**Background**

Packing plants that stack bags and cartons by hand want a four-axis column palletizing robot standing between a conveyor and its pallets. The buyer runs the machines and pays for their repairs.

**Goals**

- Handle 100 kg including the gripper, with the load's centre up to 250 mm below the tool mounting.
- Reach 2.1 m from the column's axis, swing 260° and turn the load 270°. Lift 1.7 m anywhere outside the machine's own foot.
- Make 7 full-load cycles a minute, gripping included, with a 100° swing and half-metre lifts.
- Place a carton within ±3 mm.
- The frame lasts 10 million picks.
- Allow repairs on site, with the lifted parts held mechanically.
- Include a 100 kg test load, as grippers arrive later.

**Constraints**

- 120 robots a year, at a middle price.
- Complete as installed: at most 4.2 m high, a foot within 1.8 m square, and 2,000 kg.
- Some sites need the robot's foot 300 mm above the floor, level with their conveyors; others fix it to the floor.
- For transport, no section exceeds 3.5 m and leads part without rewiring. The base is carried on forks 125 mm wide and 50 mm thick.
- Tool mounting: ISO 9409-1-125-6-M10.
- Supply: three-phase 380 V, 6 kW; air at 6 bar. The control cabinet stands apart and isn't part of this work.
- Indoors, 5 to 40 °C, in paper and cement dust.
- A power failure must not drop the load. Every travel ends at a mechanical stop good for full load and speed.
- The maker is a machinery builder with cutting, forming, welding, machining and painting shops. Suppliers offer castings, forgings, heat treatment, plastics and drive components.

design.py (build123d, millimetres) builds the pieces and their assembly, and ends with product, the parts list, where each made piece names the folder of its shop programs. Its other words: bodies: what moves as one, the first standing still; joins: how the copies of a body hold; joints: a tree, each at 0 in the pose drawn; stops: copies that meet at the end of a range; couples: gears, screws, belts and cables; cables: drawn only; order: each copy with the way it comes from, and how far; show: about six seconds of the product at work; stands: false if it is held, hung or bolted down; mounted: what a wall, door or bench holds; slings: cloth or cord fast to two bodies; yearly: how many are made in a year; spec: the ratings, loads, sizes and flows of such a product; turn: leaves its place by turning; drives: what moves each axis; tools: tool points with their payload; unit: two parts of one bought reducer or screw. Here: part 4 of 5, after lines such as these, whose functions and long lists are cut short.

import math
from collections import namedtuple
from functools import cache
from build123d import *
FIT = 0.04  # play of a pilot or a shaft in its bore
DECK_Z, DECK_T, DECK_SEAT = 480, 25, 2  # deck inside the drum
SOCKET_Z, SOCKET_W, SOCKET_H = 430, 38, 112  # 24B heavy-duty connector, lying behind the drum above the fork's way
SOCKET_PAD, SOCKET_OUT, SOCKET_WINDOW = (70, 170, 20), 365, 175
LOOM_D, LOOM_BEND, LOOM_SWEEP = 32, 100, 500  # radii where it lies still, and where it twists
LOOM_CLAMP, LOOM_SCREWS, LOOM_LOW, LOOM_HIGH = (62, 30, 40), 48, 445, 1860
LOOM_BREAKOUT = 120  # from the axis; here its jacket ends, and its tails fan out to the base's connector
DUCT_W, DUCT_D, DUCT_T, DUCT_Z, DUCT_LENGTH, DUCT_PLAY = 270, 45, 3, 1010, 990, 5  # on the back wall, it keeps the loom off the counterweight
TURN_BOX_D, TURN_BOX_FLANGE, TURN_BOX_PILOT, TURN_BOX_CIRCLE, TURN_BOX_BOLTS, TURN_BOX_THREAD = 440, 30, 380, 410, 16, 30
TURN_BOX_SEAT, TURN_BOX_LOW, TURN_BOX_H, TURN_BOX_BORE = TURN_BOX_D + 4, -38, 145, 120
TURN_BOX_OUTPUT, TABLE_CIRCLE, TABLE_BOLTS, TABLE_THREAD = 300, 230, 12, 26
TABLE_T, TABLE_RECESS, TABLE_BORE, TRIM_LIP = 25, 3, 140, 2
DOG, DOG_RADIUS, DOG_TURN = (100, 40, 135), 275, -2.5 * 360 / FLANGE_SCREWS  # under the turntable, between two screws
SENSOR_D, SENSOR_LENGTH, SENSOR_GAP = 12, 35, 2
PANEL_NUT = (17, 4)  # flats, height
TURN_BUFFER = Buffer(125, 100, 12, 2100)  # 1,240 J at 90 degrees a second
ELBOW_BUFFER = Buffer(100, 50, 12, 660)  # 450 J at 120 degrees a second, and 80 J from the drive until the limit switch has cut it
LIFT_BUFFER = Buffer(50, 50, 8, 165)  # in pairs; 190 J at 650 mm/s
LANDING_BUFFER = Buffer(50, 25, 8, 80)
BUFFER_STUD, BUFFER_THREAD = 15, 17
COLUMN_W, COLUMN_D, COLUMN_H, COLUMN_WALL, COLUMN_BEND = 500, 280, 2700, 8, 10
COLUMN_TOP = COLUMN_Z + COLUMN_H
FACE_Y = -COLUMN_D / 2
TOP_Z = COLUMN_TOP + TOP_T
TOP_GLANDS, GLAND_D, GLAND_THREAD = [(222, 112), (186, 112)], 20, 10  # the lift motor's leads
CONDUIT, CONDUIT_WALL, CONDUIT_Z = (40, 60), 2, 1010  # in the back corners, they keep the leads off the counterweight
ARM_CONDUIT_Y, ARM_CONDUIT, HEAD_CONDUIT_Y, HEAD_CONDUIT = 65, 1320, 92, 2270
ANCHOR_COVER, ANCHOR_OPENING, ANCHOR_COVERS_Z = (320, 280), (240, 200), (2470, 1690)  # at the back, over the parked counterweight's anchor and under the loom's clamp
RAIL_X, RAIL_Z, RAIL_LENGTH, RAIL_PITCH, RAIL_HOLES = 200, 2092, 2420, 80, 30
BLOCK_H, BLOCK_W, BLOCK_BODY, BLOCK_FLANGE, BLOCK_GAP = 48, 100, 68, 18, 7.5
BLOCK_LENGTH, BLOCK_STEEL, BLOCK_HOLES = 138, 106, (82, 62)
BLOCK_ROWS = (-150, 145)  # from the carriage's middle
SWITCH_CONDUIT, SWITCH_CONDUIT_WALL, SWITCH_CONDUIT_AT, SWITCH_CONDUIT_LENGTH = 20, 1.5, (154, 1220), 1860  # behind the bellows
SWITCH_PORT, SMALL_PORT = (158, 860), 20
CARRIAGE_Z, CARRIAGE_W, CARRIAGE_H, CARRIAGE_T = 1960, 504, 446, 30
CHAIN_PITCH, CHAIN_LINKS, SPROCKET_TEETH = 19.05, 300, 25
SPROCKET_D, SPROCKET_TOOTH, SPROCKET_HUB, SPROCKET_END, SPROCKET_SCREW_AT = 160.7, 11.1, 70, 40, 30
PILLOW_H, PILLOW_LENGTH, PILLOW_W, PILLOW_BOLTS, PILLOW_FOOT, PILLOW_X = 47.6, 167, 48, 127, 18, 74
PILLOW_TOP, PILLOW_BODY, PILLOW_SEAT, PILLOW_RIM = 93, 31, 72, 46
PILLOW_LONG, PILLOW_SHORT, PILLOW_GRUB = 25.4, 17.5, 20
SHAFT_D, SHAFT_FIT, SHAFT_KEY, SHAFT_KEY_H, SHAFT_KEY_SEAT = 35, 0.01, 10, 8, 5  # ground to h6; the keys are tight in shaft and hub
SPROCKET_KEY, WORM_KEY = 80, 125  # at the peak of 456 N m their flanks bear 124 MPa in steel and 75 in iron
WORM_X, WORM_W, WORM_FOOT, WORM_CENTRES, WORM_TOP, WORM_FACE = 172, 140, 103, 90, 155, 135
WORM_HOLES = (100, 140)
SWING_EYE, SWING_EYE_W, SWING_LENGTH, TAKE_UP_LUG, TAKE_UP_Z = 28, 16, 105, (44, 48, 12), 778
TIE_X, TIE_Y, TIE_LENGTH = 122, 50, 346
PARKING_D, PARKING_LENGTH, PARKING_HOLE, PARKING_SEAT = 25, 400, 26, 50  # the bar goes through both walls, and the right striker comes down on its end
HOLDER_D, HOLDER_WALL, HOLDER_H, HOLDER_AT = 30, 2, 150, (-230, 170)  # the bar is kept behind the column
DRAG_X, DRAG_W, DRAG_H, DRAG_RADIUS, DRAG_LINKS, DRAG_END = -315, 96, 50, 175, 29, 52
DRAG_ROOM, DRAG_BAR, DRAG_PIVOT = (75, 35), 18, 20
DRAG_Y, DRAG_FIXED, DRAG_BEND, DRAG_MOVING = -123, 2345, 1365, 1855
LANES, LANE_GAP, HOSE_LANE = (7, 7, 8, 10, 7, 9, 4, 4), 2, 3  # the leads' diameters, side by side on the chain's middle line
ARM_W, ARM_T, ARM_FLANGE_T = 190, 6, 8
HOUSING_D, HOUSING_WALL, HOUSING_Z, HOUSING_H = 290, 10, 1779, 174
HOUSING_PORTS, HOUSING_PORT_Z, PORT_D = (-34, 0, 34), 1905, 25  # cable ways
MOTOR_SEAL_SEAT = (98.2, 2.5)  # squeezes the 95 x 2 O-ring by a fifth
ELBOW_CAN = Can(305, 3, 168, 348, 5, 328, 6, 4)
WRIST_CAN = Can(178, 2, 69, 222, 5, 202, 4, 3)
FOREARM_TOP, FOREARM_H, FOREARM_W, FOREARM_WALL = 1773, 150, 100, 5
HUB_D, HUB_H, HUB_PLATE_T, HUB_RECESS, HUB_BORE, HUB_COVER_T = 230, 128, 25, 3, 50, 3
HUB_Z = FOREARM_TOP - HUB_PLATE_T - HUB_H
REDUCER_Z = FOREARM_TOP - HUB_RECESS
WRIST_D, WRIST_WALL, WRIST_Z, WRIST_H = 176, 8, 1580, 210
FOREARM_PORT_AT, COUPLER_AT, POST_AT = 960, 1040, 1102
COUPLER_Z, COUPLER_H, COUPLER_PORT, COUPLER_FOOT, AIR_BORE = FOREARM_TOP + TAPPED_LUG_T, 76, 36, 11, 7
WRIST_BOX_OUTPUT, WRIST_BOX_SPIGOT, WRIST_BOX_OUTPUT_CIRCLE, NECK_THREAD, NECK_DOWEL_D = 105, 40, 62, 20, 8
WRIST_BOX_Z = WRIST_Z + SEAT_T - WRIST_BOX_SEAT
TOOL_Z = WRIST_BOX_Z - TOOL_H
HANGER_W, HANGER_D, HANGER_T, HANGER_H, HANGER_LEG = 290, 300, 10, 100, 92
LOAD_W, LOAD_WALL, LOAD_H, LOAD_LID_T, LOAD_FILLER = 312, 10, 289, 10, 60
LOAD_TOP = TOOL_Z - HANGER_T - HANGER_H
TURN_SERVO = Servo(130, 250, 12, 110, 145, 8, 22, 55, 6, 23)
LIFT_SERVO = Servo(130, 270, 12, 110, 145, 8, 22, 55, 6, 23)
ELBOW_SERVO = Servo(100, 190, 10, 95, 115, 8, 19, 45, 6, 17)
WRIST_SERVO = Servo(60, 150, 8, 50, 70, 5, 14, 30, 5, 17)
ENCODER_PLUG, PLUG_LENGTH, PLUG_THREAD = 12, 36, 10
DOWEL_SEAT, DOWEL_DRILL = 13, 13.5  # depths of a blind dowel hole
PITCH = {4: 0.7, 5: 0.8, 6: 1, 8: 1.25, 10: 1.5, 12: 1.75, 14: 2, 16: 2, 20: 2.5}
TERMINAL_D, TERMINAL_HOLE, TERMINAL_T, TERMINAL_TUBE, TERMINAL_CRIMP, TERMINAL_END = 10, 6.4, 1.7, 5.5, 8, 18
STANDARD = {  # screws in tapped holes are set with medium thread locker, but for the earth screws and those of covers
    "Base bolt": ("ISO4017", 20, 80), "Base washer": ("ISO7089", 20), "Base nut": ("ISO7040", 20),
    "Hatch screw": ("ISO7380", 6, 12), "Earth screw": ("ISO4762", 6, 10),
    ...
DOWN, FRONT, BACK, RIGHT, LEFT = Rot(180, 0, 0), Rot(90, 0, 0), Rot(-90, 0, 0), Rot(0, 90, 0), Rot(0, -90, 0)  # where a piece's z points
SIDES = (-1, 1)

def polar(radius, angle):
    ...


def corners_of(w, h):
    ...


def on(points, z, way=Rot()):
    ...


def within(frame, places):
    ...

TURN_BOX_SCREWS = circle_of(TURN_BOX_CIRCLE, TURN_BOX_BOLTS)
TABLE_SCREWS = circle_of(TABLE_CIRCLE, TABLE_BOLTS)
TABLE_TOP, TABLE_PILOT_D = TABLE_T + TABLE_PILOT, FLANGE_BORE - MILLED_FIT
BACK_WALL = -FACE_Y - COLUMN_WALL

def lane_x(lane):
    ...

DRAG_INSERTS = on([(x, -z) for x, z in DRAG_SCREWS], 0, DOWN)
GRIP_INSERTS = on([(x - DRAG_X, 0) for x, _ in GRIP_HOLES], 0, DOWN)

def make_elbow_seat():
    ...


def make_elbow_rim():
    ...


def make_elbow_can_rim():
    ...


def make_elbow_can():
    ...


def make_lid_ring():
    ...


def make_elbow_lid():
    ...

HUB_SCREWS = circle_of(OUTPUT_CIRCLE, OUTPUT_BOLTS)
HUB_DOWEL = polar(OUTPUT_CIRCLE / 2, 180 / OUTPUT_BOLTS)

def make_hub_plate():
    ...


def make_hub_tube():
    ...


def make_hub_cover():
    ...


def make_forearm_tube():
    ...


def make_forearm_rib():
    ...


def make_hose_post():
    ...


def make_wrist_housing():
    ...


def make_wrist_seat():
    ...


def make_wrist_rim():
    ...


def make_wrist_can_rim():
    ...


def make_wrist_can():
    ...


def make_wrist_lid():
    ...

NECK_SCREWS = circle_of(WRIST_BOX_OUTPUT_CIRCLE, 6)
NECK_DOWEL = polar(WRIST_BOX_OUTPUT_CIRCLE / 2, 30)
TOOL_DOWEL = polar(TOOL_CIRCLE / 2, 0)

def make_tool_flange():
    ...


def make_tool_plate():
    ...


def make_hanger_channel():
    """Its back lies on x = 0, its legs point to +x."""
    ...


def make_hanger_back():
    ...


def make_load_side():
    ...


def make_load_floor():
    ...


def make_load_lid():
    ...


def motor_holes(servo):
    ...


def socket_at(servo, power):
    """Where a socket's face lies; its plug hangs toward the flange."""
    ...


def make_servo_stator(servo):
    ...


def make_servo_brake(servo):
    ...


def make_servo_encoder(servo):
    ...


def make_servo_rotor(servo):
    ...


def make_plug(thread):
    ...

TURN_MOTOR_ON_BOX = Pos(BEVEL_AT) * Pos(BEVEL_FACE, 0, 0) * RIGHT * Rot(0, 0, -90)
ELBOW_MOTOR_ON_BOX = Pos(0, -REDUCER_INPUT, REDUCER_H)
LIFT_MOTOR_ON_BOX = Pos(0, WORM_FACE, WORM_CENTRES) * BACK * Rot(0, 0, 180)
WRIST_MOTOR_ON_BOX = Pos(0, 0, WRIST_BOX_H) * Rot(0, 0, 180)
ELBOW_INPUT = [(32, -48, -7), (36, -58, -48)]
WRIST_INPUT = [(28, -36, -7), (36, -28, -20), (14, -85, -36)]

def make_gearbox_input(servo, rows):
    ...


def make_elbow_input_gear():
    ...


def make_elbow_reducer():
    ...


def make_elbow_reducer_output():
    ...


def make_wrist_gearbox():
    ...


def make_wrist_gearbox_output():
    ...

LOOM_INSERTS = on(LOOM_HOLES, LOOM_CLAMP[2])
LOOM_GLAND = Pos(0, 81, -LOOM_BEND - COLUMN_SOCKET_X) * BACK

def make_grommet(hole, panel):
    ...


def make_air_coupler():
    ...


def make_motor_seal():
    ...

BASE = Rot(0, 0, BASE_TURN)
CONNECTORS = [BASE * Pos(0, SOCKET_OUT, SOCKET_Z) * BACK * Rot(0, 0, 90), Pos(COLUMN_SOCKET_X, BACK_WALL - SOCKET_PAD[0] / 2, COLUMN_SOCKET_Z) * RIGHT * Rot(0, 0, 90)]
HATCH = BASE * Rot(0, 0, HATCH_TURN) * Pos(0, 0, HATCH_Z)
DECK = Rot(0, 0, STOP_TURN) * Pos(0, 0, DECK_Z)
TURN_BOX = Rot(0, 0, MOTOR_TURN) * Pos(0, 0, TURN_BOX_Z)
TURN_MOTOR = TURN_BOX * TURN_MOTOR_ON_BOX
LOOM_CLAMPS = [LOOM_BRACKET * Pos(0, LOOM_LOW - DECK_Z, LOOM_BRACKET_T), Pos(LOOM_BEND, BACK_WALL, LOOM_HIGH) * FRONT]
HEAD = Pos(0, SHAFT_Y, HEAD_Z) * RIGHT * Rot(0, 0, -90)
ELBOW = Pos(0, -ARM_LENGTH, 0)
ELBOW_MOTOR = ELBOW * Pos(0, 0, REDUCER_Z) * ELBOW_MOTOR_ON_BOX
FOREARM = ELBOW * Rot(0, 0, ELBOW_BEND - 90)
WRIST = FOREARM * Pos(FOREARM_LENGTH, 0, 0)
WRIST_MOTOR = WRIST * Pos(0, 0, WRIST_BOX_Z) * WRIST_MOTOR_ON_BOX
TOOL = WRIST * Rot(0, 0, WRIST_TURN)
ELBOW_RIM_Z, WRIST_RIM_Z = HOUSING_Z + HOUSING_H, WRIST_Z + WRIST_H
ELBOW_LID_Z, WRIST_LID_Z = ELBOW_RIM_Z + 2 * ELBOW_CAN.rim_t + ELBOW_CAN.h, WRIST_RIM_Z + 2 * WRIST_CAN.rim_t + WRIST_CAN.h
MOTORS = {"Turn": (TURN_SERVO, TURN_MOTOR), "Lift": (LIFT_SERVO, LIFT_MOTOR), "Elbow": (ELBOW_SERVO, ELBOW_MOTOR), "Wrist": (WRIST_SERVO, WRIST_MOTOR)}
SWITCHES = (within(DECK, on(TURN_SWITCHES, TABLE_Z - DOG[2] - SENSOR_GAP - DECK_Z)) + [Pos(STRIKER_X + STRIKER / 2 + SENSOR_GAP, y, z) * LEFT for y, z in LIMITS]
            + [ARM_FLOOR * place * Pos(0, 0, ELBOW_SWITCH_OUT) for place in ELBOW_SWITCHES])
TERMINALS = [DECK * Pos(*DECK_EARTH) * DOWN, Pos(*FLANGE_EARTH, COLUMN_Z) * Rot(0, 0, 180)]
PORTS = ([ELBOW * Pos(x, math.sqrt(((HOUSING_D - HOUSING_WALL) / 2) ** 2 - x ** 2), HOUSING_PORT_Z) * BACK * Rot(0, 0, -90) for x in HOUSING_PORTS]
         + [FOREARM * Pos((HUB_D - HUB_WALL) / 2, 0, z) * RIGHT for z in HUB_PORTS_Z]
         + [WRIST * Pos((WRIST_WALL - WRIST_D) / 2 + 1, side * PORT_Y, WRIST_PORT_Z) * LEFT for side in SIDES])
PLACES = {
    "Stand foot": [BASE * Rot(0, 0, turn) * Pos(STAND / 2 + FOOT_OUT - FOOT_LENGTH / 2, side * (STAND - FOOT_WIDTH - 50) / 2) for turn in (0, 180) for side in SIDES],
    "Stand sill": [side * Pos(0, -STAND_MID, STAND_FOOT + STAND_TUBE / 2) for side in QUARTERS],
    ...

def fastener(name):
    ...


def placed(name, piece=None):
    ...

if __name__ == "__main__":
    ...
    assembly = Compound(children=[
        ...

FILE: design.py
        ELBOW * Pos(0, 0, HOUSING_Z) * make_elbow_seat(),  # Elbow seat-1
        ELBOW * Pos(0, 0, ELBOW_RIM_Z) * make_elbow_rim(),  # Elbow rim-1
        ELBOW * Pos(0, 0, REDUCER_Z) * make_elbow_reducer(),  # Elbow reducer-1
        FOREARM * Pos(0, 0, REDUCER_Z) * make_elbow_reducer_output(),  # Elbow reducer output-1
        ELBOW_MOTOR * make_elbow_input_gear(),  # Elbow input gear-1
        ELBOW_MOTOR * Pos(0, (ELBOW_SERVO.shaft - FIT) / 2 + STANDARD["Input gear screw"][2], -20) * BACK * fastener("Input gear screw"),  # Input gear screw-1
        *placed("Reducer screw"),  # Reducer screw
        ELBOW_MOTOR * Pos(0, 0, -MOTOR_SEAL_SEAT[1] / 2) * make_motor_seal(),  # Motor seal-1
        ELBOW_MOTOR * make_servo_stator(ELBOW_SERVO),  # Elbow motor-1
        ELBOW_MOTOR * make_servo_brake(ELBOW_SERVO),  # Elbow brake-1
        ELBOW_MOTOR * make_servo_encoder(ELBOW_SERVO),  # Elbow encoder-1
        ELBOW_MOTOR * make_servo_rotor(ELBOW_SERVO),  # Elbow rotor-1
        *placed("Elbow motor screw"),  # Elbow motor screw
        ELBOW * Pos(0, 0, ELBOW_RIM_Z + ELBOW_CAN.rim_t) * make_elbow_can_rim(),  # Elbow can rim-1
        ELBOW * Pos(0, 0, ELBOW_LID_Z - ELBOW_CAN.h) * make_elbow_can(),  # Elbow can-1
        ELBOW * Pos(0, 0, ELBOW_LID_Z - ARM_T) * make_lid_ring(),  # Lid ring-1
        *placed("Elbow can screw"),  # Elbow can screw
        ELBOW * Pos(0, 0, ELBOW_LID_Z) * make_elbow_lid(),  # Elbow lid-1
        *placed("Lid screw"),  # Lid screw
        ELBOW * Pos(0, 0, ELBOW_LID_Z + ELBOW_CAN.lid_t) * make_grommet(SMALL_PORT, ELBOW_CAN.lid_t),  # Lid grommet-1
        # Forearm
        FOREARM * Pos(0, 0, FOREARM_TOP - HUB_PLATE_T) * make_hub_plate(),  # Hub plate-1
        FOREARM * Pos(0, 0, HUB_Z) * make_hub_tube(),  # Hub tube-1
        *placed("Hub screw"),  # Hub screw
        FOREARM * Pos(*HUB_DOWEL, REDUCER_Z - DOWEL_SEAT) * fastener("Hub dowel"),  # Hub dowel-1
        FOREARM * Pos(0, 0, HUB_Z - HUB_COVER_T) * make_hub_cover(),  # Hub cover-1
        *placed("Hub cover screw"),  # Hub cover screw
        FOREARM * Pos(0, 0, FOREARM_TOP - FOREARM_H / 2) * make_forearm_tube(),  # Forearm tube-1
        *placed("Forearm rib", make_forearm_rib()),  # Forearm rib
        FOREARM * Pos(FOREARM_PORT_AT, 0, FOREARM_TOP) * make_grommet(PORT_D, FOREARM_WALL),  # Forearm grommet-1
        FOREARM * Pos(COUPLER_AT, 0, COUPLER_Z) * make_air_coupler(),  # Air coupler-1
        FOREARM * Pos(POST_AT, 0, FOREARM_TOP) * make_hose_post(),  # Hose post-1
        # Wrist
        WRIST * Pos(0, 0, WRIST_Z) * make_wrist_housing(),  # Wrist housing-1
        WRIST * Pos(0, 0, WRIST_Z) * make_wrist_seat(),  # Wrist seat-1
        WRIST * Pos(0, 0, WRIST_RIM_Z) * make_wrist_rim(),  # Wrist rim-1
        WRIST * Pos(0, 0, WRIST_BOX_Z) * make_wrist_gearbox(),  # Wrist gearbox-1
        TOOL * Pos(0, 0, WRIST_BOX_Z) * make_wrist_gearbox_output(),  # Wrist gearbox output-1
        WRIST_MOTOR * make_gearbox_input(WRIST_SERVO, WRIST_INPUT),  # Wrist gearbox input-1
        *placed("Wrist gearbox screw"),  # Wrist gearbox screw
        WRIST_MOTOR * make_servo_stator(WRIST_SERVO),  # Wrist motor-1
        WRIST_MOTOR * make_servo_brake(WRIST_SERVO),  # Wrist brake-1
        WRIST_MOTOR * make_servo_encoder(WRIST_SERVO),  # Wrist encoder-1
        WRIST_MOTOR * make_servo_rotor(WRIST_SERVO),  # Wrist rotor-1
        *placed("Wrist motor screw"),  # Wrist motor screw
        *placed("Large power plug", make_plug(TURN_SERVO.plug)),  # Large power plug
        *placed("Small power plug", make_plug(WRIST_SERVO.plug)),  # Small power plug
        *placed("Encoder plug", make_plug(ENCODER_PLUG)),  # Encoder plug
        WRIST * Pos(0, 0, WRIST_RIM_Z + WRIST_CAN.rim_t) * make_wrist_can_rim(),  # Wrist can rim-1
        WRIST * Pos(0, 0, WRIST_LID_Z - WRIST_CAN.h) * make_wrist_can(),  # Wrist can-1
        WRIST * Pos(0, 0, WRIST_LID_Z) * make_wrist_lid(),  # Wrist lid-1
        *placed("Wrist can screw"),  # Wrist can screw
        TOOL * Pos(0, 0, TOOL_Z) * make_tool_flange(),  # Tool flange-1
        *placed("Neck screw"),  # Neck screw
        TOOL * Pos(*NECK_DOWEL, WRIST_BOX_Z - 11) * fastener("Neck dowel"),  # Neck dowel-1
        # Test weight
        TOOL * Pos(*TOOL_DOWEL, TOOL_Z - 9) * fastener("Tool dowel"),  # Tool dowel-1
        TOOL * Pos(0, 0, TOOL_Z - HANGER_T) * make_tool_plate(),  # Tool plate-1
        *placed("Tool screw"),  # Tool screw
        *placed("Hanger channel", make_hanger_channel()),  # Hanger channel
        TOOL * Pos(0, HANGER_D / 2, LOAD_TOP + HANGER_H / 2) * BACK * make_hanger_back(),  # Hanger back-1
        *placed("Hanger screw"),  # Hanger screw
        *placed("Hanger nut"),  # Hanger nut
        TOOL * Pos(0, 0, LOAD_TOP - LOAD_LID_T) * make_load_lid(),  # Load lid-1
        *placed("Load side", make_load_side()),  # Load side
        TOOL * Pos(0, 0, LOAD_TOP - 2 * LOAD_LID_T - LOAD_H) * make_load_floor(),  # Load floor-1
    ])


# ==== The product

def every(*names):
    """All copies of these pieces."""
    return [f"{name}-{k + 1}" for name in names for k in range(len(PLACES.get(name, [None])))]


def some(name, *numbers):
    return [f"{name}-{k}" for k in numbers]


def made(finish, *names, material="mild steel S235"):
    return {name: {"folder": name.lower().replace(" ", "_").replace("-", "_"), "material": material, "finish": finish} for name in names}

def bought(name, material, finish, grams, *tapping, **more):
    return {"bought": name, "material": material, "finish": finish, "grams": grams, **({"threads": sum(tapping, [])} if tapping else {}), **more}


def threads(places, d, depth, male=False, pitch=None):
    return [{"male": male, "d": d, "pitch": pitch or PITCH[d], "from": place.position, "to": (place * Pos(0, 0, -depth)).position} for place in places]


def standard_name(standard, d, length=0):
    return f"{standard} {'' if standard == 'ISO2338' else 'M'}{d}" + (f"x{length}" if length else "")


def servo_pieces(axis, rating, grams):
    servo = MOTORS[axis][0]
    name = f"AC servo motor {servo.frame} mm, {rating}, with thermal protector, 24 V brake and 17-bit multi-turn absolute encoder; sealed shaft"
    return {f"{axis} motor": bought(name, "aluminium and electrical steel", "black paint", round(0.56 * grams)),
            f"{axis} brake": bought(name, "steel", "black paint", round(0.19 * grams), threads([Pos(socket_at(servo, True))], servo.plug, PLUG_THREAD, True, 1)),
            f"{axis} encoder": bought(name, "aluminium", "black paint", round(0.05 * grams), threads([Pos(socket_at(servo, False))], ENCODER_PLUG, PLUG_THREAD, True, 1)),
            f"{axis} rotor": bought(name, "steel", "steel", round(0.2 * grams))}


def motor_threads(servo, place):
    return threads(within(place, on(motor_holes(servo), 0)), servo.screw, 2.2 * servo.screw)


def plug(thread, use, grams):
    return bought(f"M{thread} circular plug, keyed, {use}", "nickel-plated brass", "nickel", grams, threads([Pos()], thread, PLUG_THREAD, pitch=1))


def grommet(hole, panel):
    return bought(f"rubber grommet for a {hole} mm hole, {panel} mm panel", "rubber", "black rubber", hole // 5)


def edge_trim(panel, grams):
    return bought(f"rubber edge trim for a {panel} mm panel, cut to length", "rubber", "black rubber", grams)


def buffer(size, grams):
    name = f"cellular polyurethane buffer {size.d} x {size.h}, {size.joules} J, stud M{size.stud}"
    return bought(name, "polyurethane foam on a steel plate", "black rubber", grams, threads([Pos()], size.stud, BUFFER_STUD, True))


def joined(how, firsts, seconds):
    return [[first, second, how] for first in firsts for second in seconds]


def welded(first, *seconds):
    return joined("weld", [first], seconds)


def ring_welds(name):
    return [[f"{name}-{k + 1}", f"{name}-{(k + 1) % 4 + 1}", "weld"] for k in range(4)]


def axis_of(place):
    return Plane(place).z_dir


def hinge(name, parent, body, place, **more):
    return {"name": name, "type": "hinge", "on": parent, "moves": body, "at": place.position, "axis": axis_of(place), **more}


def put(copies, way=None, travel=100, **more):
    copies = [copies] if isinstance(copies, str) else copies
    return {"put": copies, **({"from": way, "travel": travel} if way else {}), **more}


def group(name, *steps):
    return {"group": name, "steps": list(steps)}


def motor_unit(axis):
    return every(f"{axis} motor", f"{axis} brake", f"{axis} encoder", f"{axis} rotor")


GREY, BLACK, ORANGE, YELLOW, BROWN = "#bab6a6 paint", "#141416 paint", "#e8860f paint", "#c2b216 paint", "#2e1713 paint"
SCREW_FINISH = {"Flange screw": GREY, **dict.fromkeys(("Base bolt", "Base washer", "Base nut"), "blackened steel"),
                **dict.fromkeys(("Block screw", "Anchor screw", "Cheek screw", "Strip screw", "Elbow can screw", "Wrist can screw", "Lid screw", "Tray screw", "Bracket screw"), "zinc steel")}
TURN_GEARBOX = "hollow cycloidal gearbox size 320C with right-angle input, 200:1, 3,130 N m rated, 20,500 N m of tilt, under 1 arcmin, sealed and greased"
WORM_GEARBOX = "worm gearbox size 90, 30:1, hollow shaft 35"
REDUCER = "hollow cycloidal reducer size 100C, 150:1, 2,450 N m of tilt, sealed and greased, with input stage and motor flange"
WRIST_GEARBOX = "cycloidal reducer size 20E, 81:1, 167 N m rated, 882 N m of tilt and 3,920 N of thrust, sealed and greased, with motor flange"
GUIDEWAY = f"profile rail and carriage 35, long, flanged, {RAIL_LENGTH} long, 60.2 kN"
PILLOW_BLOCK = "pillow block bearing, size 207, for a 35 mm shaft"
BASE_CONNECTOR = "heavy-duty connector 24B, keyed, modular: 500 V 16 A, signals and air"
CABLE_CHAIN = f"cable chain {DRAG_ROOM[1]} x {DRAG_ROOM[0]}, R{DRAG_RADIUS}, {DRAG_LINKS} links with end brackets"

PIECES = {
    **made(BLACK, "Stand foot", "Stand sill", "Stand post", "Stand rail", "Stand beam", "Stand deck",
           "Floor plate", "Fork pocket", "Drum", "Drum rim", "Drum deck", "Loom bracket", "Turn stop", "Connector pad", "Hatch cover", "Bellows frame", "Weight", "Weight end"),
    **made(GREY, "Turntable", "Foot flange", "Column front", "Column back", "Lifting lug", "Corner block", "Weight guide", "Stop block", "Stop dog", "Rail pad", "Bellows shelf",
           "Arm conduit", "Head conduit", "Switch conduit", "Loom duct", "Tapped lug", "Take-up lug", "Bar holder", "Anchor cover", "Top plate", "Bearing riser", "Gearbox pad", "Cable tray", "Chain bracket",
           "Carriage", "Cheek", "Striker", "Corner plate", "Arm web", "Bracket web", "Arm roof", "Arm floor", "Elbow stop",
           "Elbow housing", "Elbow seat", "Elbow rim", "Elbow can rim", "Elbow can", "Lid ring", "Elbow lid",
           "Hub plate", "Hub tube", "Hub cover", "Forearm tube", "Forearm rib", "Cable saddle", "Hose post",
           "Wrist housing", "Wrist seat", "Wrist rim", "Wrist can rim", "Wrist can", "Wrist lid"),
    **made(ORANGE, "Guard band", "Guard side", "Tray cap", "Marker strip"),
    **made(YELLOW, "Service door", "Load lid", "Load side", "Load floor"),
    **made(BROWN, "Tool plate", "Hanger channel", "Hanger back"),
    **made("blackened steel", "Pillow shim"),
    **made("blackened steel", "Head shaft", "Idler shaft", "Chain anchor", material="steel C45"),
    **made("blackened steel", "Parking bar", "Bar flag", material="structural steel S355"),
    **made("zinc steel", "Tool flange", material="steel C45"),
    **made("white plastic", "Weight shoe", material="acetal (POM)"),
    **{name: {"bought": standard_name(*size), **({"finish": SCREW_FINISH[name]} if name in SCREW_FINISH else {})} for name, size in STANDARD.items()},
    **servo_pieces("Turn", "380 V 2 kW 6.4 N m 3000 rpm", 10500),
    **servo_pieces("Lift", "380 V 2 kW 7.7 N m 2500 rpm", 11500),
    **servo_pieces("Elbow", "380 V 1.5 kW 4.8 N m 3000 rpm", 6000),
    **servo_pieces("Wrist", "380 V 400 W 1.27 N m 3000 rpm", 1900),
    "Turn gearbox": bought(TURN_GEARBOX, "steel", "black paint", 72000, threads(on(TURN_BOX_SCREWS, 0, DOWN), 16, TURN_BOX_THREAD), motor_threads(TURN_SERVO, TURN_MOTOR_ON_BOX)),
    "Turn gearbox output": bought(TURN_GEARBOX, "hardened steel", "steel", 44000, threads(on(TABLE_SCREWS, TURN_BOX_H), 16, TABLE_THREAD)),
    "Turn gearbox pinion": bought(TURN_GEARBOX, "hardened steel", "steel", 700),
    "Turn gearbox input": bought(TURN_GEARBOX, "hardened steel", "steel", 500),
    "Worm gearbox": bought(WORM_GEARBOX, "aluminium", "aluminium", 8200, threads(on(corners_of(*WORM_HOLES), -WORM_FOOT, DOWN), 12, 24), motor_threads(LIFT_SERVO, LIFT_MOTOR_ON_BOX)),
    "Worm wheel": bought(WORM_GEARBOX, "bronze on an iron hub", "steel", 3400),
    "Worm": bought(WORM_GEARBOX, "hardened steel", "steel", 1400),
    "Elbow reducer": bought(REDUCER, "hardened steel", "blackened steel", 13500, motor_threads(ELBOW_SERVO, ELBOW_MOTOR_ON_BOX)),
    "Elbow reducer output": bought(REDUCER, "hardened steel", "steel", 11000, threads(on(HUB_SCREWS, 0, DOWN), 12, 22)),
    "Elbow input gear": bought(REDUCER, "hardened steel", "steel", 300, threads([Pos(0, ELBOW_INPUT[0][0] / 2, -20) * BACK], 6, 6.5)),
    "Wrist gearbox": bought(WRIST_GEARBOX, "steel", "black paint", 4000, motor_threads(WRIST_SERVO, WRIST_MOTOR_ON_BOX)),
    "Wrist gearbox output": bought(WRIST_GEARBOX, "hardened steel", "steel", 2400, threads(on(NECK_SCREWS, 0, DOWN), 10, NECK_THREAD)),
    "Wrist gearbox input": bought(WRIST_GEARBOX, "hardened steel", "steel", 150),
    "Rail": bought(GUIDEWAY, "bearing steel", "ground steel", 15200),
    "Guide block": bought(GUIDEWAY, "bearing steel", "ground steel", 2060, threads(on(corners_of(*BLOCK_HOLES[::-1]), BLOCK_H), 10, BLOCK_FLANGE)),
    "Pillow housing": bought(PILLOW_BLOCK, "cast iron", "dark grey paint", 1120),
    "Pillow outer ring": bought(PILLOW_BLOCK, "bearing steel 100Cr6 with rubber seals", "bright steel", 264),
    "Pillow inner ring": bought(PILLOW_BLOCK, "bearing steel 100Cr6", "bright steel", 216, threads(on([(0, -PILLOW_GRUB)], PILLOW_H + PILLOW_RIM / 2), 8, (PILLOW_RIM - SHAFT_D) / 2)),
    "Sprocket": bought("sprocket 12B-2, 25 teeth, hardened, hub on both sides, bore 35 H7, keyway 10 P9", "steel C45", "blackened steel", 4700, threads([Pos(0, -SPROCKET_HUB / 2, SPROCKET_SCREW_AT) * FRONT], 8, (SPROCKET_HUB - SHAFT_D) / 2)),
    **{name: bought(f"parallel key DIN6885 A {SHAFT_KEY} x {SHAFT_KEY_H} x {length}, steel C45", "steel C45", "steel", round(0.61 * length)) for name, length in (("Shaft key", SPROCKET_KEY), ("Worm key", WORM_KEY))},
    "Lift chain": bought(f"roller chain 12B-2, duplex, {CHAIN_LINKS - 2} pitches with four connecting links, breaks at 57.8 kN", "steel", "blackened steel", 14200),
    "Swing bolt": bought(f"swing bolt DIN 444 M14 x {SWING_LENGTH}, fully threaded", "steel", "blackened steel", 170, threads([Pos(0, 0, -SWING_EYE)], 14, SWING_LENGTH - SWING_EYE, True)),
    "Chain oiler": bought("brush oiler 35 ml, stub M12 x 1", "brass", "brass", 130, threads([Pos()], SENSOR_D, COUPLER_FOOT, True, 1)),
    "Lower bellows": bought("pleated way cover 514 wide, 31 folds of 36, lower", "fabric", "#0d0d16 fabric", 1500),
    "Upper bellows": bought("pleated way cover 514 wide, 31 folds of 36, upper", "fabric", "#0d0d16 fabric", 1500),
    "Cable chain": bought(CABLE_CHAIN, "PA6", "black plastic", 2800),
    "Cable chain end": bought(CABLE_CHAIN, "PA6", "black plastic", 90, threads(DRAG_INSERTS, 5, 10)),
    "Turn buffer": buffer(TURN_BUFFER, 900), "Elbow buffer": buffer(ELBOW_BUFFER, 380), "Buffer": buffer(LIFT_BUFFER, 90), "Landing buffer": buffer(LANDING_BUFFER, 60),
    "Proximity switch": bought("inductive proximity switch M12, 24 V, PNP, 4 mm", "nickel-plated brass", "nickel", 25, threads([Pos()], SENSOR_D, SENSOR_LENGTH, True, 1)),
    "Base connector": bought(BASE_CONNECTOR, "aluminium", "grey paint", 420),
    "Base plug": bought(BASE_CONNECTOR, "aluminium", "grey paint", 480),
    "Loom plug": bought(BASE_CONNECTOR, "aluminium", "grey paint", 480),
    "Large power plug": plug(TURN_SERVO.plug, "motor and brake, 630 V 28 A", 110),
    "Small power plug": plug(WRIST_SERVO.plug, "motor and brake, 630 V 14 A", 50),
    "Encoder plug": plug(ENCODER_PLUG, "8 poles, shielded", 25),
    "Cable gland": bought("M20 cable gland for 7 to 13 mm", "PA6", "black plastic", 12, threads([Pos()], GLAND_D, GLAND_THREAD, True, 1.5)),
    "Earth terminal": bought("bare ring terminal 6 mm2, M6", "tinned copper", "nickel", 2),
    "Cord grip": bought("split cord grip block for eight leads, 4 to 10 mm", "PA6", "black plastic", 45, threads(GRIP_INSERTS, 5, 8)),
    "Large bush": bought("ribbed cable bush for 60 x 40 x 2 tube", "polyethylene", "black plastic", 3),
    "Small bush": bought("ribbed cable bush for 20 x 20 x 1.5 tube", "polyethylene", "black plastic", 1),
    "Loom clamp": bought(f"split cable clamp for {LOOM_D} mm, with two M6 inserts", "PA6", "black plastic", 65, threads(LOOM_INSERTS, 6, LOOM_CLAMP[2] / 2)),
    "Port grip": bought(f"split rubber grip grommet for a {PORT_D} mm hole, two leads of 7 to 10 mm", "rubber", "black rubber", 8),
    "Blind plug": bought(f"closed rubber grommet for a {PARKING_HOLE} mm hole, {COLUMN_WALL} mm panel", "rubber", "black rubber", 6),
    "Turntable trim": edge_trim(TABLE_TOP - TABLE_RECESS - TRIM_LIP, 60),
    "Column trim": edge_trim(COLUMN_WALL, 8),
    "Web trim": edge_trim(ARM_T, 8),
    "Column grommet": grommet(SMALL_PORT, COLUMN_WALL),
    "Lid grommet": grommet(SMALL_PORT, ELBOW_CAN.lid_t),
    "Forearm grommet": grommet(PORT_D, FOREARM_WALL),
    "Oil distributor": bought("metering oil distributor, 4 outlets, with nipple", "brass", "brass", 210),
    "Air coupler": bought("quick air coupler, 10 bar, with push-in tee and M12 foot", "brass", "brass", 150, threads([Pos()], SENSOR_D, COUPLER_FOOT, True, 1)),
    "Switch nut": {"bought": "ISO4035 M12x1"},
    "Panel nut": bought("thin panel nut M12x1, hexagon 17, 4 thick, brass", "brass", "nickel", 5, threads([DOWN], SENSOR_D, PANEL_NUT[1], pitch=1)),
    "Motor seal": {"bought": f"ORING {ELBOW_SERVO.pilot}x2"},
}

BODIES = {
    "base": every("Floor plate"),
    "column": every("Lower bellows", "Upper bellows", "Cable chain", "Lift chain", "Turn gearbox output", "Turntable", "Turntable screw", "Turntable dowel", "Turntable trim", "Stop dog",
                    "Arm conduit", "Head conduit", "Switch conduit", "Loom duct", "Loom plug", "Large bush", "Small bush", "Column grommet", "Column trim", "Pillow shim",
                    "Foot flange", "Flange screw", "Column front", "Column back", "Lifting lug", "Corner block", "Weight guide", "Rail pad", "Rail", "Rail screw",
                    "Stop block", "Buffer", "Landing buffer", "Bar holder", "Parking bar", "Bar flag", "Blind plug", "Keeper screw", "Take-up lug", "Swing bolt", "Anchor cover", "Chain oiler",
                    "Bellows shelf", "Service door", "Door screw", "Top plate", "Top screw", "Cable gland", "Bearing riser", "Pillow housing", "Pillow outer ring", "Pillow washer", "Pillow bolt",
                    "Idler bolt", "Idler washer", "Idler nut", "Gearbox pad", "Worm foot screw", "Worm pad screw", "Worm gearbox", "Lift motor", "Lift brake", "Lift encoder",
                    "Lift motor screw", "Guard band", "Guard side", "Guard screw", "Cable tray", "Tray screw", "Tray cap", "Cap screw")
    + some("Proximity switch", 4, 5) + some("Switch nut", 4, 5, 6) + some("Bellows frame", 1, 4) + some("Frame screw", 1, 2, 3, 4, 13, 14, 15, 16)
    + some("Connector pad", 2) + some("Base connector", 2) + some("Connector screw", 5, 6, 7, 8) + some("Loom clamp", 2) + some("Clamp screw", 3, 4)
    + some("Tapped lug", 1, 2) + some("Earth terminal", 2) + some("Earth screw", 2) + some("Cord grip", 1) + some("Grip screw", 1, 2)
    + some("Cable chain end", 1) + some("Cable chain screw", 1, 2, 3, 4) + some("Large power plug", 2) + some("Encoder plug", 2),
    "arm": every("Carriage", "Guide block", "Block screw", "Anchor screw", "Cheek", "Cheek screw", "Striker", "Corner plate", "Marker strip", "Strip screw", "Oil distributor", "Oiler screw", "Chain bracket",
                 "Bracket screw", "Web trim", "Arm web", "Bracket web", "Arm roof", "Arm floor", "Cable saddle", "Elbow stop", "Elbow buffer", "Elbow housing", "Elbow seat", "Elbow rim", "Elbow reducer",
                 "Reducer screw", "Motor seal", "Elbow motor", "Elbow brake", "Elbow encoder", "Elbow motor screw", "Elbow can rim", "Elbow can", "Lid ring", "Elbow can screw",
                 "Elbow lid", "Lid screw", "Lid grommet", "Panel nut")
    + some("Proximity switch", 6, 7) + some("Chain anchor", 1) + some("Bellows frame", 2, 3) + some("Frame screw", *range(5, 13)) + some("Cord grip", 2) + some("Grip screw", 3, 4) + some("Port grip", 1, 2, 3)
    + some("Cable chain end", 2) + some("Cable chain screw", 5, 6, 7, 8) + some("Small power plug", 1) + some("Encoder plug", 3),
    "forearm": every("Forearm tube", "Forearm rib", "Elbow reducer output", "Hub plate", "Hub tube", "Hub screw", "Hub dowel", "Hub cover", "Hub cover screw", "Forearm grommet",
                     "Air coupler", "Hose post", "Wrist housing", "Wrist seat", "Wrist rim", "Wrist gearbox", "Wrist gearbox screw", "Wrist motor", "Wrist brake", "Wrist encoder",
                     "Wrist motor screw", "Wrist can rim", "Wrist can", "Wrist lid", "Wrist can screw")
    + some("Port grip", 4, 5, 6, 7) + some("Tapped lug", 3) + some("Small power plug", 2) + some("Encoder plug", 4),
    "tool": every("Tool flange", "Wrist gearbox output", "Neck screw", "Neck dowel", "Tool dowel", "Tool plate", "Tool screw", "Hanger channel", "Hanger back", "Hanger screw",
                  "Hanger nut", "Load lid", "Load side", "Load floor"),
    "counterweight": every("Weight end", "Weight", "Tie rod", "Tie nut", "Weight shoe", "Shoe washer", "Shoe screw", "Weight anchor screw") + some("Chain anchor", 2),
    "pinion": every("Turn gearbox pinion"),
    "head shaft": every("Head shaft", "Worm wheel", "Worm key") + some("Sprocket", 1) + some("Sprocket screw", 1) + some("Shaft key", 1) + some("Pillow inner ring", 1, 2) + some("Collar screw", 1, 2),
    "idler shaft": every("Idler shaft") + some("Sprocket", 2) + some("Sprocket screw", 2) + some("Shaft key", 2) + some("Pillow inner ring", 3, 4) + some("Collar screw", 3, 4),
    "turn rotor": every("Turn rotor", "Turn gearbox input"),
    "lift rotor": every("Lift rotor", "Worm"),
    "elbow rotor": every("Elbow rotor", "Elbow input gear", "Input gear screw"),
    "wrist rotor": every("Wrist rotor", "Wrist gearbox input"),
}

ARM_PLATES = every("Arm web", "Bracket web", "Arm roof", "Arm floor")
POSTS_BY_SIDE = {1: (1, 2, 3, 4, 5), 2: (12,), 3: (6, 7, 8, 9, 10), 4: (11,)}
JOINS = [  # MAG fillet welds, stitched on rail pads, conduits and duct; the arm's root is welded through, and the cans and the guard are TIG welded
    *ring_welds("Stand sill"), *ring_welds("Stand rail"), *welded("Stand sill-2", *some("Stand foot", 1, 2)), *welded("Stand sill-4", *some("Stand foot", 3, 4)),
    *[join for side, posts in POSTS_BY_SIDE.items() for join in joined("weld", [f"Stand sill-{side}", f"Stand rail-{side}"], some("Stand post", *posts))],
    *joined("weld", every("Stand beam"), some("Stand rail", 2, 4)), *welded("Stand deck-1", *every("Stand rail")),
    *welded("Floor plate-1", *every("Fork pocket", "Drum")), *welded("Drum-1", *every("Drum deck", "Drum rim"), "Connector pad-1"),
    *welded("Drum deck-1", "Turn stop-1", "Loom bracket-1"), *welded("Turntable-1", "Stop dog-1"), *welded("Foot flange-1", "Bar holder-1"), *welded("Parking bar-1", "Bar flag-1"),
    *welded("Column front-1", *every("Column back", "Foot flange", "Rail pad", "Bellows shelf", "Switch conduit", "Take-up lug"), *some("Stop block", 1, 2, 3, 4, 6), *some("Corner block", 1, 3), *some("Tapped lug", 1, 2)),
    *welded("Column back-1", *every("Foot flange", "Lifting lug", "Weight guide", "Arm conduit", "Head conduit", "Loom duct"), *some("Corner block", 2, 4), "Stop block-5", "Connector pad-2"),
    *welded("Top plate-1", *every("Bearing riser")), *welded("Guard band-1", *every("Guard side")),
    *welded("Carriage-1", *ARM_PLATES, *every("Striker")), *joined("weld", ARM_PLATES[:2], ARM_PLATES[2:]),
    *welded("Bracket web-1", *every("Cable saddle")), *welded("Arm floor-1", "Elbow stop-1"),
    *welded("Elbow housing-1", *ARM_PLATES, *every("Elbow seat", "Elbow rim")), *welded("Elbow can-1", *every("Elbow can rim", "Lid ring")),
    *welded("Hub tube-1", "Hub plate-1"), *welded("Forearm tube-1", *every("Forearm rib", "Hub tube", "Hub plate", "Wrist housing", "Hose post"), "Tapped lug-3"),
    *welded("Wrist housing-1", *every("Wrist seat", "Wrist rim")), *welded("Wrist can-1", *every("Wrist can rim", "Wrist lid")),
    *ring_welds("Load side"), *joined("weld", every("Load side"), every("Load floor", "Load lid")), *joined("weld", every("Hanger channel"), every("Load lid", "Hanger back")),
    *joined("press", every("Turntable dowel"), ["Turntable-1"]), ["Hub dowel-1", "Hub plate-1", "press"], *joined("press", every("Neck dowel", "Tool dowel"), ["Tool flange-1"]),
    *joined("press", some("Large bush", 1, 2), ["Arm conduit-1"]), *joined("press", some("Large bush", 3, 4), ["Head conduit-1"]), *joined("press", every("Small bush"), ["Switch conduit-1"]),
    *joined("press", some("Port grip", 1, 2, 3), ["Elbow housing-1"]), *joined("press", some("Port grip", 4, 5), ["Hub tube-1"]), *joined("press", some("Port grip", 6, 7), ["Wrist housing-1"]),
    ["Parking bar-1", "Foot flange-1", "rests"],
    # The cuffs hold on self-adhesive hook-and-loop tape, and peel off for service
    *joined("glue", ["Lower bellows-1"], some("Bellows frame", 1, 2)), *joined("glue", ["Upper bellows-1"], some("Bellows frame", 3, 4)),
]

# ---- Order of assembly
ABOVE, BELOW, FROM_FRONT, FROM_BACK, FROM_LEFT, FROM_RIGHT = (0, 0, 1), (0, 0, -1), (0, -1, 0), (0, 1, 0), (-1, 0, 0), (1, 0, 0)


UNDER_BLOCKS = [screw for screw, place in zip(every("Rail screw"), PLACES["Rail screw"]) if min(abs(place.position.Z - CARRIAGE_Z - z) for z in BLOCK_ROWS) < BLOCK_LENGTH / 2 + 7]


def pillow_block(k):
    return [f"Pillow {part}-{k}" for part in ("housing", "outer ring", "inner ring")]


def plugs_on(axis, *plugs):
    """Each plug is brought down beside the motor and screwed into its socket."""
    motor = Plane(MOTORS[axis][1])
    off = motor.z_dir * -(PLUG_THREAD + 2)
    return [put(copy, path=[off, (motor.x_dir * 0.3 + motor.y_dir * side) * 26, motor.z_dir * 200]) for copy, side in zip(plugs, SIDES)]


def motor_on(axis, power, encoder):
    way = axis_of(MOTORS[axis][1])
    return [put(motor_unit(axis), way, 120), put(every(f"{axis} motor screw"), way, 300), *plugs_on(axis, power, encoder)]


def shaft_steps(shaft, k):
    left, right = 2 * k - 1, 2 * k
    return [put(shaft), put(f"Shaft key-{k}", Plane(PLACES["Sprocket"][k - 1]).x_dir, 30), put(f"Sprocket-{k}", FROM_LEFT, 160),
            put(f"Sprocket screw-{k}", axis_of(PLACES["Sprocket screw"][k - 1]), 120), put(pillow_block(left), FROM_LEFT, 80), put(pillow_block(right), FROM_RIGHT, 220),
            put(some("Collar screw", left, right), axis_of(PLACES["Collar screw"][left]), 80)]


def connector_on(k):
    way = axis_of(CONNECTORS[k - 1])
    return [put(f"Base connector-{k}", way, 40), put(some("Connector screw", *range(4 * k - 3, 4 * k + 1)), way, 40)]


def buffers_on(name):
    return [put(copy, axis_of(place), BUFFER_STUD + 3) for copy, place in zip(every(name), PLACES[name])]


def turn_buffers_on():
    """Each is lowered between the gearbox and the drum's rim, and screwed into the stop."""
    middles = [(place * Pos(0, 0, TURN_BUFFER.h / 2)).position for place in PLACES["Turn buffer"]]
    return [put(copy, path=[axis_of(place) * (BUFFER_STUD + 1), [0, 0, 18], Vector(middle.X, middle.Y).normalized() * -17, [0, 0, 160]])
            for copy, place, middle in zip(every("Turn buffer"), PLACES["Turn buffer"], middles)]


def grips_in(*numbers):
    """Each is pushed into its port from inside the housing."""
    return [put(f"Port grip-{k}", axis_of(PORTS[k - 1]) * -1, 30) for k in numbers]


ORDER = [
    group("stand", put("Stand sill-1"), put(some("Stand sill", 2, 4), ABOVE, 120), put("Stand sill-3", ABOVE, 120), put(every("Stand foot"), BELOW),
          put(some("Stand post", 1, 3, 5, 6, 8, 10, 11, 12), ABOVE), put(some("Stand post", 2, 4, 7, 9), ABOVE, 130),
          put(some("Stand rail", 1, 3), ABOVE), put(some("Stand rail", 2, 4), ABOVE), put(every("Stand beam"), ABOVE), put("Stand deck-1", ABOVE)),
    put("@stand"),
    group("base", put("Drum-1"), put("Drum deck-1", ABOVE), put("Loom bracket-1", BELOW, 170), put("Connector pad-1", axis_of(CONNECTORS[0])), put("Floor plate-1", BELOW), put(every("Fork pocket"), ABOVE), put("Turn stop-1", ABOVE, 140), put("Drum rim-1", ABOVE),
          put(some("Proximity switch", 1, 2, 3), ABOVE, 140), put(some("Switch nut", 1, 2, 3), BELOW),
          put(["Earth terminal-1", "Loom clamp-1"], BELOW), put("Earth screw-1", BELOW), put(some("Clamp screw", 1, 2), -axis_of(LOOM_CLAMPS[0]), 60), *connector_on(1),
          put(every("Turn gearbox", "Turn gearbox output", "Turn gearbox pinion", "Turn gearbox input"), ABOVE, 320), put(every("Turn gearbox screw"), BELOW, 220), *turn_buffers_on(),
          put(motor_unit("Turn"), axis_of(TURN_MOTOR), 420), put(every("Turn motor screw"), axis_of(TURN_MOTOR), 400), *plugs_on("Turn", "Large power plug-1", "Encoder plug-1")),
    put("@base", ABOVE), put(every("Base bolt"), BELOW, 90), put(every("Base washer"), ABOVE), put(every("Base nut"), ABOVE),
    group("turntable", put("Turntable-1"), put("Stop dog-1", BELOW), put("Turntable dowel-1", BELOW), put(["Turntable trim-1", "Turntable dowel-2"], ABOVE)),
    put("@turntable", ABOVE, 160), put(every("Turntable screw"), ABOVE),
    group("front channel", put("Column front-1"), put(some("Corner block", 1, 3), ABOVE), put(some("Stop block", 1, 2, 3, 4), FROM_FRONT), put("Bellows shelf-1", FROM_FRONT),
          put(some("Tapped lug", 1, 2), FROM_FRONT), put(["Stop block-6", *every("Take-up lug")], FROM_BACK, 120)),
    group("back channel", put("Column back-1"), put(every("Arm conduit", "Head conduit", "Loom duct"), FROM_FRONT, 200), put(some("Corner block", 2, 4), ABOVE), put(every("Weight guide"), FROM_FRONT),
          put(["Stop block-5", "Connector pad-2"], FROM_FRONT, 200), put("Lifting lug-1", FROM_RIGHT), put("Lifting lug-2", FROM_LEFT)),
    group("return wheel", *shaft_steps("Idler shaft-1", 2)),
    group("foot flange", put("Foot flange-1"), put("Bar holder-1", ABOVE)),
    # The pads go on the closed box, and the switch conduit after them, as it shuts the torch out of the right pad's seam.
    # The column is then stress relieved and straightened, and its pads and foot are milled in one clamping
    group("column", put("@front channel"), put("@back channel", FROM_BACK), put("@foot flange", BELOW, 170), put(every("Rail pad"), FROM_FRONT), put("Switch conduit-1", FROM_FRONT),
          put("Loom clamp-2", path=[[0, 0, ANCHOR_COVERS_Z[1] - LOOM_HIGH], [-LOOM_BEND, 0, 0], [0, 100, 0]]), put(some("Clamp screw", 3, 4), FROM_BACK),
          *[put(copy, path=[[0, 0, 40], [130, 0, 0], [0, 0, 160], [0, 200, 0]]) for copy in ("Earth terminal-2", "Earth screw-2")], put("Column grommet-1", FROM_FRONT), put("Column trim-1", FROM_LEFT),
          put("Large bush-1", path=[[0, 0, -40], [180, 0, 0], [0, 300, 0]]), put("Large bush-3", path=[[0, 0, -220], [-180, 0, 0], [0, 0, 100], [0, 300, 0]]), put("Small bush-1", BELOW, 15),
          *[put(f"Large bush-{k}", path=[[0, 0, 15], [way * 100, 0, 0], [0, 0, 1200]]) for k, way in ((2, 1), (4, -1))], put("Small bush-2", ABOVE, 15),
          put(some("Proximity switch", 4, 5), FROM_LEFT, 45), put(some("Switch nut", 4, 5), FROM_LEFT, 30),
          put(["Rail-1", *some("Guide block", 1, 2)], FROM_FRONT), put(["Rail-2", *some("Guide block", 3, 4)], FROM_FRONT),
          put([screw for screw in every("Rail screw") if screw not in UNDER_BLOCKS], FROM_FRONT), put(UNDER_BLOCKS, FROM_FRONT, aside=dict.fromkeys(every("Guide block"), (0, 0, 500))),
          *buffers_on("Buffer"), *buffers_on("Landing buffer"),
          put("@return wheel", FROM_BACK, 360), put(some("Idler washer", 7, 8, 9, 10), FROM_FRONT), put(every("Idler bolt"), FROM_FRONT), put(every("Swing bolt"), FROM_BACK, 60),
          put(some("Idler washer", 1, 2, 3, 4), FROM_BACK, 300), put(some("Idler nut", 1, 2, 3, 4), FROM_BACK, 300),
          *[put(some(name, 5, 6), path=[[0, 0, -35], [0, 80, 0], [0, 0, 70], [0, 220, 0]]) for name in ("Idler washer", "Idler nut")],
          *connector_on(2)),
    put("@column", ABOVE), put(some("Flange screw", *range(1, 10)), path=[[0, 0, 70], [0, 400, 0]]), put(some("Flange screw", *range(10, 17)), path=[[0, 0, 150], [0, -400, 0]]),
    group("counterweight", put("Weight end-1"), *[put(weight, ABOVE) for weight in every("Weight")], put("Weight end-2", ABOVE), put(every("Tie rod"), ABOVE, TIE_LENGTH),
          put(some("Tie nut", 1, 2), BELOW), put(some("Tie nut", 3, 4), ABOVE),
          put("Chain anchor-2", ABOVE), put(every("Weight anchor screw"), ABOVE),
          put(some("Weight shoe", 1, 2), ABOVE), put(some("Shoe washer", 1, 2, 3, 4), ABOVE), put(some("Shoe screw", 1, 2, 3, 4), ABOVE),
          put(some("Weight shoe", 3, 4), BELOW), put(some("Shoe washer", 5, 6, 7, 8), BELOW), put(some("Shoe screw", 5, 6, 7, 8), BELOW)),
    put("@counterweight", ABOVE, 1400),  # onto the parking bar, which stands in its holes in the column until the chain is closed
    group("top plate", put("Top plate-1"), put(every("Bearing riser"), ABOVE), put(every("Cable gland"), ABOVE), put("Bellows frame-4", BELOW), put(some("Frame screw", 13, 14, 15, 16), BELOW)),
    put("@top plate", ABOVE), put(every("Top screw"), ABOVE),
    group("head shaft", *shaft_steps("Head shaft-1", 1), put("Worm key-1", Plane(HEAD).x_dir, 30)),
    put(every("Pillow shim"), ABOVE), put("@head shaft", ABOVE), put(every("Pillow washer"), ABOVE), put(every("Pillow bolt"), ABOVE),
    group("lift drive", put(every("Worm gearbox", "Worm wheel", "Worm")), put("Gearbox pad-1", BELOW), put(every("Worm foot screw"), BELOW), *motor_on("Lift", "Large power plug-2", "Encoder plug-2")),
    put("@lift drive", FROM_RIGHT, 200), put(every("Worm pad screw"), ABOVE, 60),
    group("elbow housing", put("Elbow housing-1"), put("Elbow seat-1", BELOW)),
    # The webs are welded through to the housing, and the toes round both upper corners are ground. The rim overhangs the roof's seam: it follows, and is welded there from inside
    # The arm's last weld is the elbow stop's; it is then stress relieved, and the seats for blocks and reducer are milled
    group("arm", put("Carriage-1"), put(every("Striker"), FROM_BACK), put("Arm floor-1", FROM_FRONT),
          put("Arm web-1", FROM_RIGHT), put("Bracket web-1", FROM_LEFT), put("Arm roof-1", ABOVE), put("@elbow housing", FROM_FRONT, 200), put("Elbow rim-1", ABOVE),
          put(every("Cable saddle"), FROM_LEFT), put("Elbow stop-1", BELOW),
          put("Cheek-1", FROM_RIGHT), put(some("Cheek screw", 1, 2, 3), FROM_RIGHT), put("Cheek-2", FROM_LEFT), put(some("Cheek screw", 4, 5, 6), FROM_LEFT),
          *[put(copies, axis_of(SWITCHES[5]), 50) for copies in (some("Proximity switch", 6, 7), every("Panel nut"))],
          *buffers_on("Elbow buffer"), *grips_in(1, 2, 3), put("Web trim-1", FROM_LEFT), put("Chain anchor-1", FROM_BACK), put(every("Anchor screw"), FROM_FRONT, 50),
          put("Marker strip-1", FROM_FRONT), put(every("Strip screw"), FROM_FRONT),
          put("Oil distributor-1", FROM_LEFT), put(every("Oiler screw"), FROM_LEFT, 40),
          put("Bellows frame-2", BELOW), put(some("Frame screw", 5, 6, 7, 8), BELOW), put("Bellows frame-3", ABOVE), put(some("Frame screw", 9, 10, 11, 12), ABOVE),
          put(every("Elbow reducer", "Elbow reducer output"), ABOVE, 220), put(every("Reducer screw"), ABOVE, 200), put("Motor seal-1", ABOVE)),
    # The right striker rests on the parking bar's end and holds the arm up; the left blocks are pushed against their shoulder
    put("@arm", FROM_FRONT), put(every("Corner plate"), FROM_FRONT, 50), put(every("Block screw"), FROM_FRONT, 50),
    # Both lengths of chain are fed over their wheels; the connecting links are closed above the carriage and through the anchor cover's opening
    put("Lift chain-1", in_place="wound"),
    group("parking bar", put("Parking bar-1"), put("Bar flag-1", ABOVE)),
    put("@parking bar", path=[[0, 0, HOLDER_H + 5], [0, 300, 0]]), put(["Blind plug-1", "Keeper screw-1"], FROM_BACK),
    group("guard", put("Guard band-1"), put("Guard side-1", FROM_LEFT), put("Guard side-2", FROM_RIGHT), put("Chain oiler-1", ABOVE), put("Switch nut-6", BELOW)),
    put("@guard", ABOVE, 280), put(every("Guard screw"), ABOVE),
    group("elbow motor", put(motor_unit("Elbow")), put("Elbow input gear-1", BELOW), put("Input gear screw-1", Plane(ELBOW_MOTOR).y_dir, 50)),
    put("@elbow motor", ABOVE, 200), put(every("Elbow motor screw"), ABOVE, 200), *plugs_on("Elbow", "Small power plug-1", "Encoder plug-3"),
    group("wrist housing", put("Wrist housing-1"), put("Wrist seat-1", BELOW)),
    group("forearm tube", put("Forearm tube-1"), *[put(rib, -Plane(FOREARM).x_dir, 220) for rib in every("Forearm rib")[::-1]]),
    # The forearm's last weld is the hose post's; it is then stress relieved, and both its seats are milled in one clamping
    group("forearm", put("Hub tube-1"), put("Hub plate-1", ABOVE), put("@forearm tube", Plane(FOREARM).x_dir), put("@wrist housing", Plane(FOREARM).x_dir), put("Wrist rim-1", ABOVE),
          put(["Tapped lug-3", "Hose post-1"], ABOVE), put(every("Air coupler", "Forearm grommet"), ABOVE), put("Hub dowel-1", ABOVE), *grips_in(4, 5, 6, 7),
          put(every("Wrist gearbox", "Wrist gearbox output", "Wrist gearbox input"), ABOVE, 240), put(every("Wrist gearbox screw"), ABOVE, 200),
          *motor_on("Wrist", "Small power plug-2", "Encoder plug-4"), put("Neck dowel-1", BELOW), put("Tool flange-1", BELOW), put(every("Neck screw"), BELOW), put("Tool dowel-1", BELOW)),
    put("@forearm", BELOW), put(every("Hub screw"), BELOW, 180), put("Hub cover-1", BELOW), put(every("Hub cover screw"), BELOW),
    group("chain bracket", put("Chain bracket-1"), put("Cord grip-2", FROM_BACK), put(some("Grip screw", 3, 4), FROM_FRONT)),
    put("Cable tray-1", FROM_LEFT), put(every("Tray screw"), FROM_LEFT), put(every("Cable chain", "Cable chain end"), path=[[0, -60, 0], [-140, 0, 0]]), put(some("Cable chain screw", 1, 2, 3, 4), FROM_BACK),
    put("@chain bracket", FROM_FRONT), put(every("Bracket screw"), FROM_LEFT), put(some("Cable chain screw", 5, 6, 7, 8), FROM_FRONT),
    put("Cord grip-1", FROM_FRONT, 60), put(some("Grip screw", 1, 2), FROM_BACK), put("Tray cap-1", ABOVE, 120), put(every("Cap screw"), FROM_BACK),
    put("Bellows frame-1", FROM_FRONT), put(some("Frame screw", 1, 2, 3, 4), ABOVE), put(every("Lower bellows", "Upper bellows"), FROM_FRONT),
    group("elbow can", put("Elbow can-1"), put("Elbow can rim-1", BELOW), put("Lid ring-1", ABOVE)),
    put("@elbow can", ABOVE), put(every("Elbow can screw"), ABOVE, 200), put("Elbow lid-1", ABOVE), put(every("Lid screw"), ABOVE), put("Lid grommet-1", ABOVE),
    group("wrist can", put("Wrist can-1"), put("Wrist can rim-1", BELOW), put("Wrist lid-1", ABOVE)),
    put("@wrist can", ABOVE), put(every("Wrist can screw"), ABOVE),

    # The loom comes ready-made. Its tails, with their crimped modules of 34 x 15, go from the service door down the turn axis's bore, and are clipped into the base's connector
    *[put(hood, axis_of(place), 40) for hood, place in zip(every("Base plug", "Loom plug"), CONNECTORS)], put(every("Service door", "Anchor cover"), FROM_BACK), put(every("Door screw"), FROM_BACK),
    put("Hatch cover-1", Plane(HATCH).x_dir, 60), *[put(screw, axis_of(place), 40) for screw, place in zip(every("Hatch screw"), PLACES["Hatch screw"])],
    group("test weight", put("Load floor-1"), put(some("Load side", 1, 3), ABOVE, 300), put(some("Load side", 2, 4), ABOVE, 300), put("Load lid-1", ABOVE), put(every("Hanger channel"), ABOVE), put("Hanger back-1", Plane(TOOL).y_dir)),
    put("Tool plate-1", BELOW), put(every("Tool screw"), BELOW), put("@test weight", BELOW), put(every("Hanger screw"), ABOVE, 50), put(every("Hanger nut"), BELOW, 40),
]


# ==== Leads and hose

def run(body, radius, *corners, frame=Pos()):
    """A lead's points along straight legs on one body, each corner rounded. From one run to the next the lead hangs free."""
    corners = [(frame * Pos(*corner)).position for corner in corners]
    ways = [(b - a).normalized() for a, b in zip(corners, corners[1:])]
    points = [(corners[0], ways[0])]
    for before, corner, after, come, go in zip(corners, corners[1:], corners[2:], ways, ways[1:]):
        reach = min(radius * math.tan(math.radians(come.get_angle(go)) / 2), (corner - points[-1][0]).length, (after - corner).length)
        points += [(corner - come * reach, come), (corner + go * reach, go)]
    points.append((corners[-1], ways[-1]))
    return [[body, at, way] for k, (at, way) in enumerate(points) if k == 0 or (at - points[k - 1][0]).length > 0.5]


def at(frame, *point):
    return (frame * Pos(*point)).position


def lead(d, finish, *runs):
    return {"d": d, "finish": finish, "through": sum(runs, [])}


def bend(d):
    return 3.4 * d


def to_plug(axis, power):
    """Where a lead goes into the back of its plug."""
    servo, place = MOTORS[axis]
    return at(place, *socket_at(servo, power) - Vector(0, 0, PLUG_LENGTH))


def pin(k, across, along):
    """Where a lead leaves the back of the base's or the column's connector."""
    return at(CONNECTORS[k], across, along, -SOCKET_PAD[2])


def in_drum(d, across, along, *way):
    """From the base's connector, past the loom's tails."""
    start = pin(0, across, along)
    return run("base", bend(d), start, start - axis_of(CONNECTORS[0]) * 75, *way)


def to_turn_motor(d, across, power):
    """Round to the back of its plug, which points to the turn axis."""
    end = to_plug("Turn", power)
    x, y, z = at(TURN_BOX.inverse(), *end)
    return in_drum(d, across, 48, at(TURN_BOX, x - 45, y - 90, z), at(TURN_BOX, x - 45, y, z), end)


def to_turn_switch(k, along, z, *angles):
    """Round the drum under the deck; the angles count from the stop."""
    end = at(SWITCHES[k], 0, 0, -SENSOR_LENGTH)
    return in_drum(4, SOCKET_Z - z, along, *[at(DECK, *polar(DOG_RADIUS + 30, angle), z - DECK_Z) for angle in angles], (end.X, end.Y, z), end)


def into_terminal(k):
    return [at(TERMINALS[k], TERMINAL_END + back, 0, TERMINAL_TUBE / 2) for back in (20, 0)]


def loom():
    """Up the turn axis, over to the back wall in a long sweep, up the duct, and down again to its plug.
    Between its clamps it lies free for 1.4 m, and twists 102 degrees a metre at the end of the range and 114 on the crushed buffer."""
    end, y, top = (CONNECTORS[1] * LOOM_GLAND).position, BACK_WALL - LOOM_CLAMP[2] / 2, LOOM_HIGH + LOOM_CLAMP[1] / 2 + LOOM_BEND
    low = LOOM_LOW + LOOM_CLAMP[1] / 2
    return (run("base", LOOM_BEND, (0, LOOM_BREAKOUT, LOOM_FOOT), (0, 0, LOOM_FOOT), (0, 0, low), frame=BASE)
            + run("column", LOOM_SWEEP, (0, 0, low + 5), (0, 0, low + 145), (LOOM_BEND, y, DUCT_Z - 155), (LOOM_BEND, y, DUCT_Z))
            + run("column", LOOM_BEND, (LOOM_BEND, y, LOOM_HIGH), (LOOM_BEND, y, top), (end.X, y, top), (end.X, y, end.Z + 60), (end.X, end.Y, end.Z + 22), end))


def loom_tail(d, across, along):
    """From the end of the loom's jacket up to its module in the base's connector."""
    x, y, z = at(BASE.inverse(), *pin(0, across, along))
    start = Vector(x / 2.2, LOOM_BREAKOUT, LOOM_FOOT - across)
    return run("base", bend(d), start, start + Vector(0, 30, 0), (x, y - 45, z), (x, y, z), frame=BASE)


def along_back_wall(d, row, x, z, *onward):
    """From the column's connector down to the foot, and to the right under the service door."""
    start = pin(1, 9, 15 * row)
    return run("column", bend(d), start, (x, start.Y, start.Z), (x, WALL_LANE, z), (onward[0][0], WALL_LANE, z), *onward)


def to_lift_motor(d, row, x, z, power, gland, lane, over, aside):
    """Up the right conduit, through a gland, and under the motor to its plug."""
    end, (top_x, y) = to_plug("Lift", power), gland
    rise = [(lane, y, CONDUIT_Z + HEAD_CONDUIT + 20), (top_x, y, COLUMN_TOP - 25)] if lane != top_x else []
    return along_back_wall(d, row, x, z, (lane, y, CONDUIT_Z - 40), *rise, (top_x, y, TOP_Z + over), (end.X - aside, y, TOP_Z + over), (end.X - aside, y, end.Z), end)


def to_limit_switch(row, down, low, k, lane):
    """Out through the front wall, and up beside the right rail behind the bellows."""
    end, (x, z), y = at(SWITCHES[k], 0, 0, -SENSOR_LENGTH), SWITCH_PORT, FACE_Y - SWITCH_CONDUIT / 2
    x += lane
    return along_back_wall(4, row, down, low, (x, FACE_Y + 40, low), (x, FACE_Y + 40, z), (x, y, z), (x, y, end.Z - 40), (x, end.Y, end.Z), end)


def to_carriage(lane):
    """Up the left conduit, out under the cap and down the cable chain; its lanes lie side by side."""
    x, y, z = (-215, -230, -222.5)[lane // 3], (45, 45, 50.5)[lane // 3] + 11 * (lane % 3), (2409, 2394, 2380)[lane // 3]
    start, fixed = pin(1, -9, 13 * lane - 48), DRAG_Y + DRAG_RADIUS
    lowest = ["column", Vector(lane_x(lane), DRAG_Y, DRAG_BEND - DRAG_RADIUS), Vector(FROM_FRONT)]
    return [*run("column", bend(LANES[lane]), start, (x, start.Y, start.Z), (x, y, CONDUIT_Z - 15), (x, y, z), (lane_x(lane), fixed, z), (lane_x(lane), fixed, DRAG_BEND)), lowest]
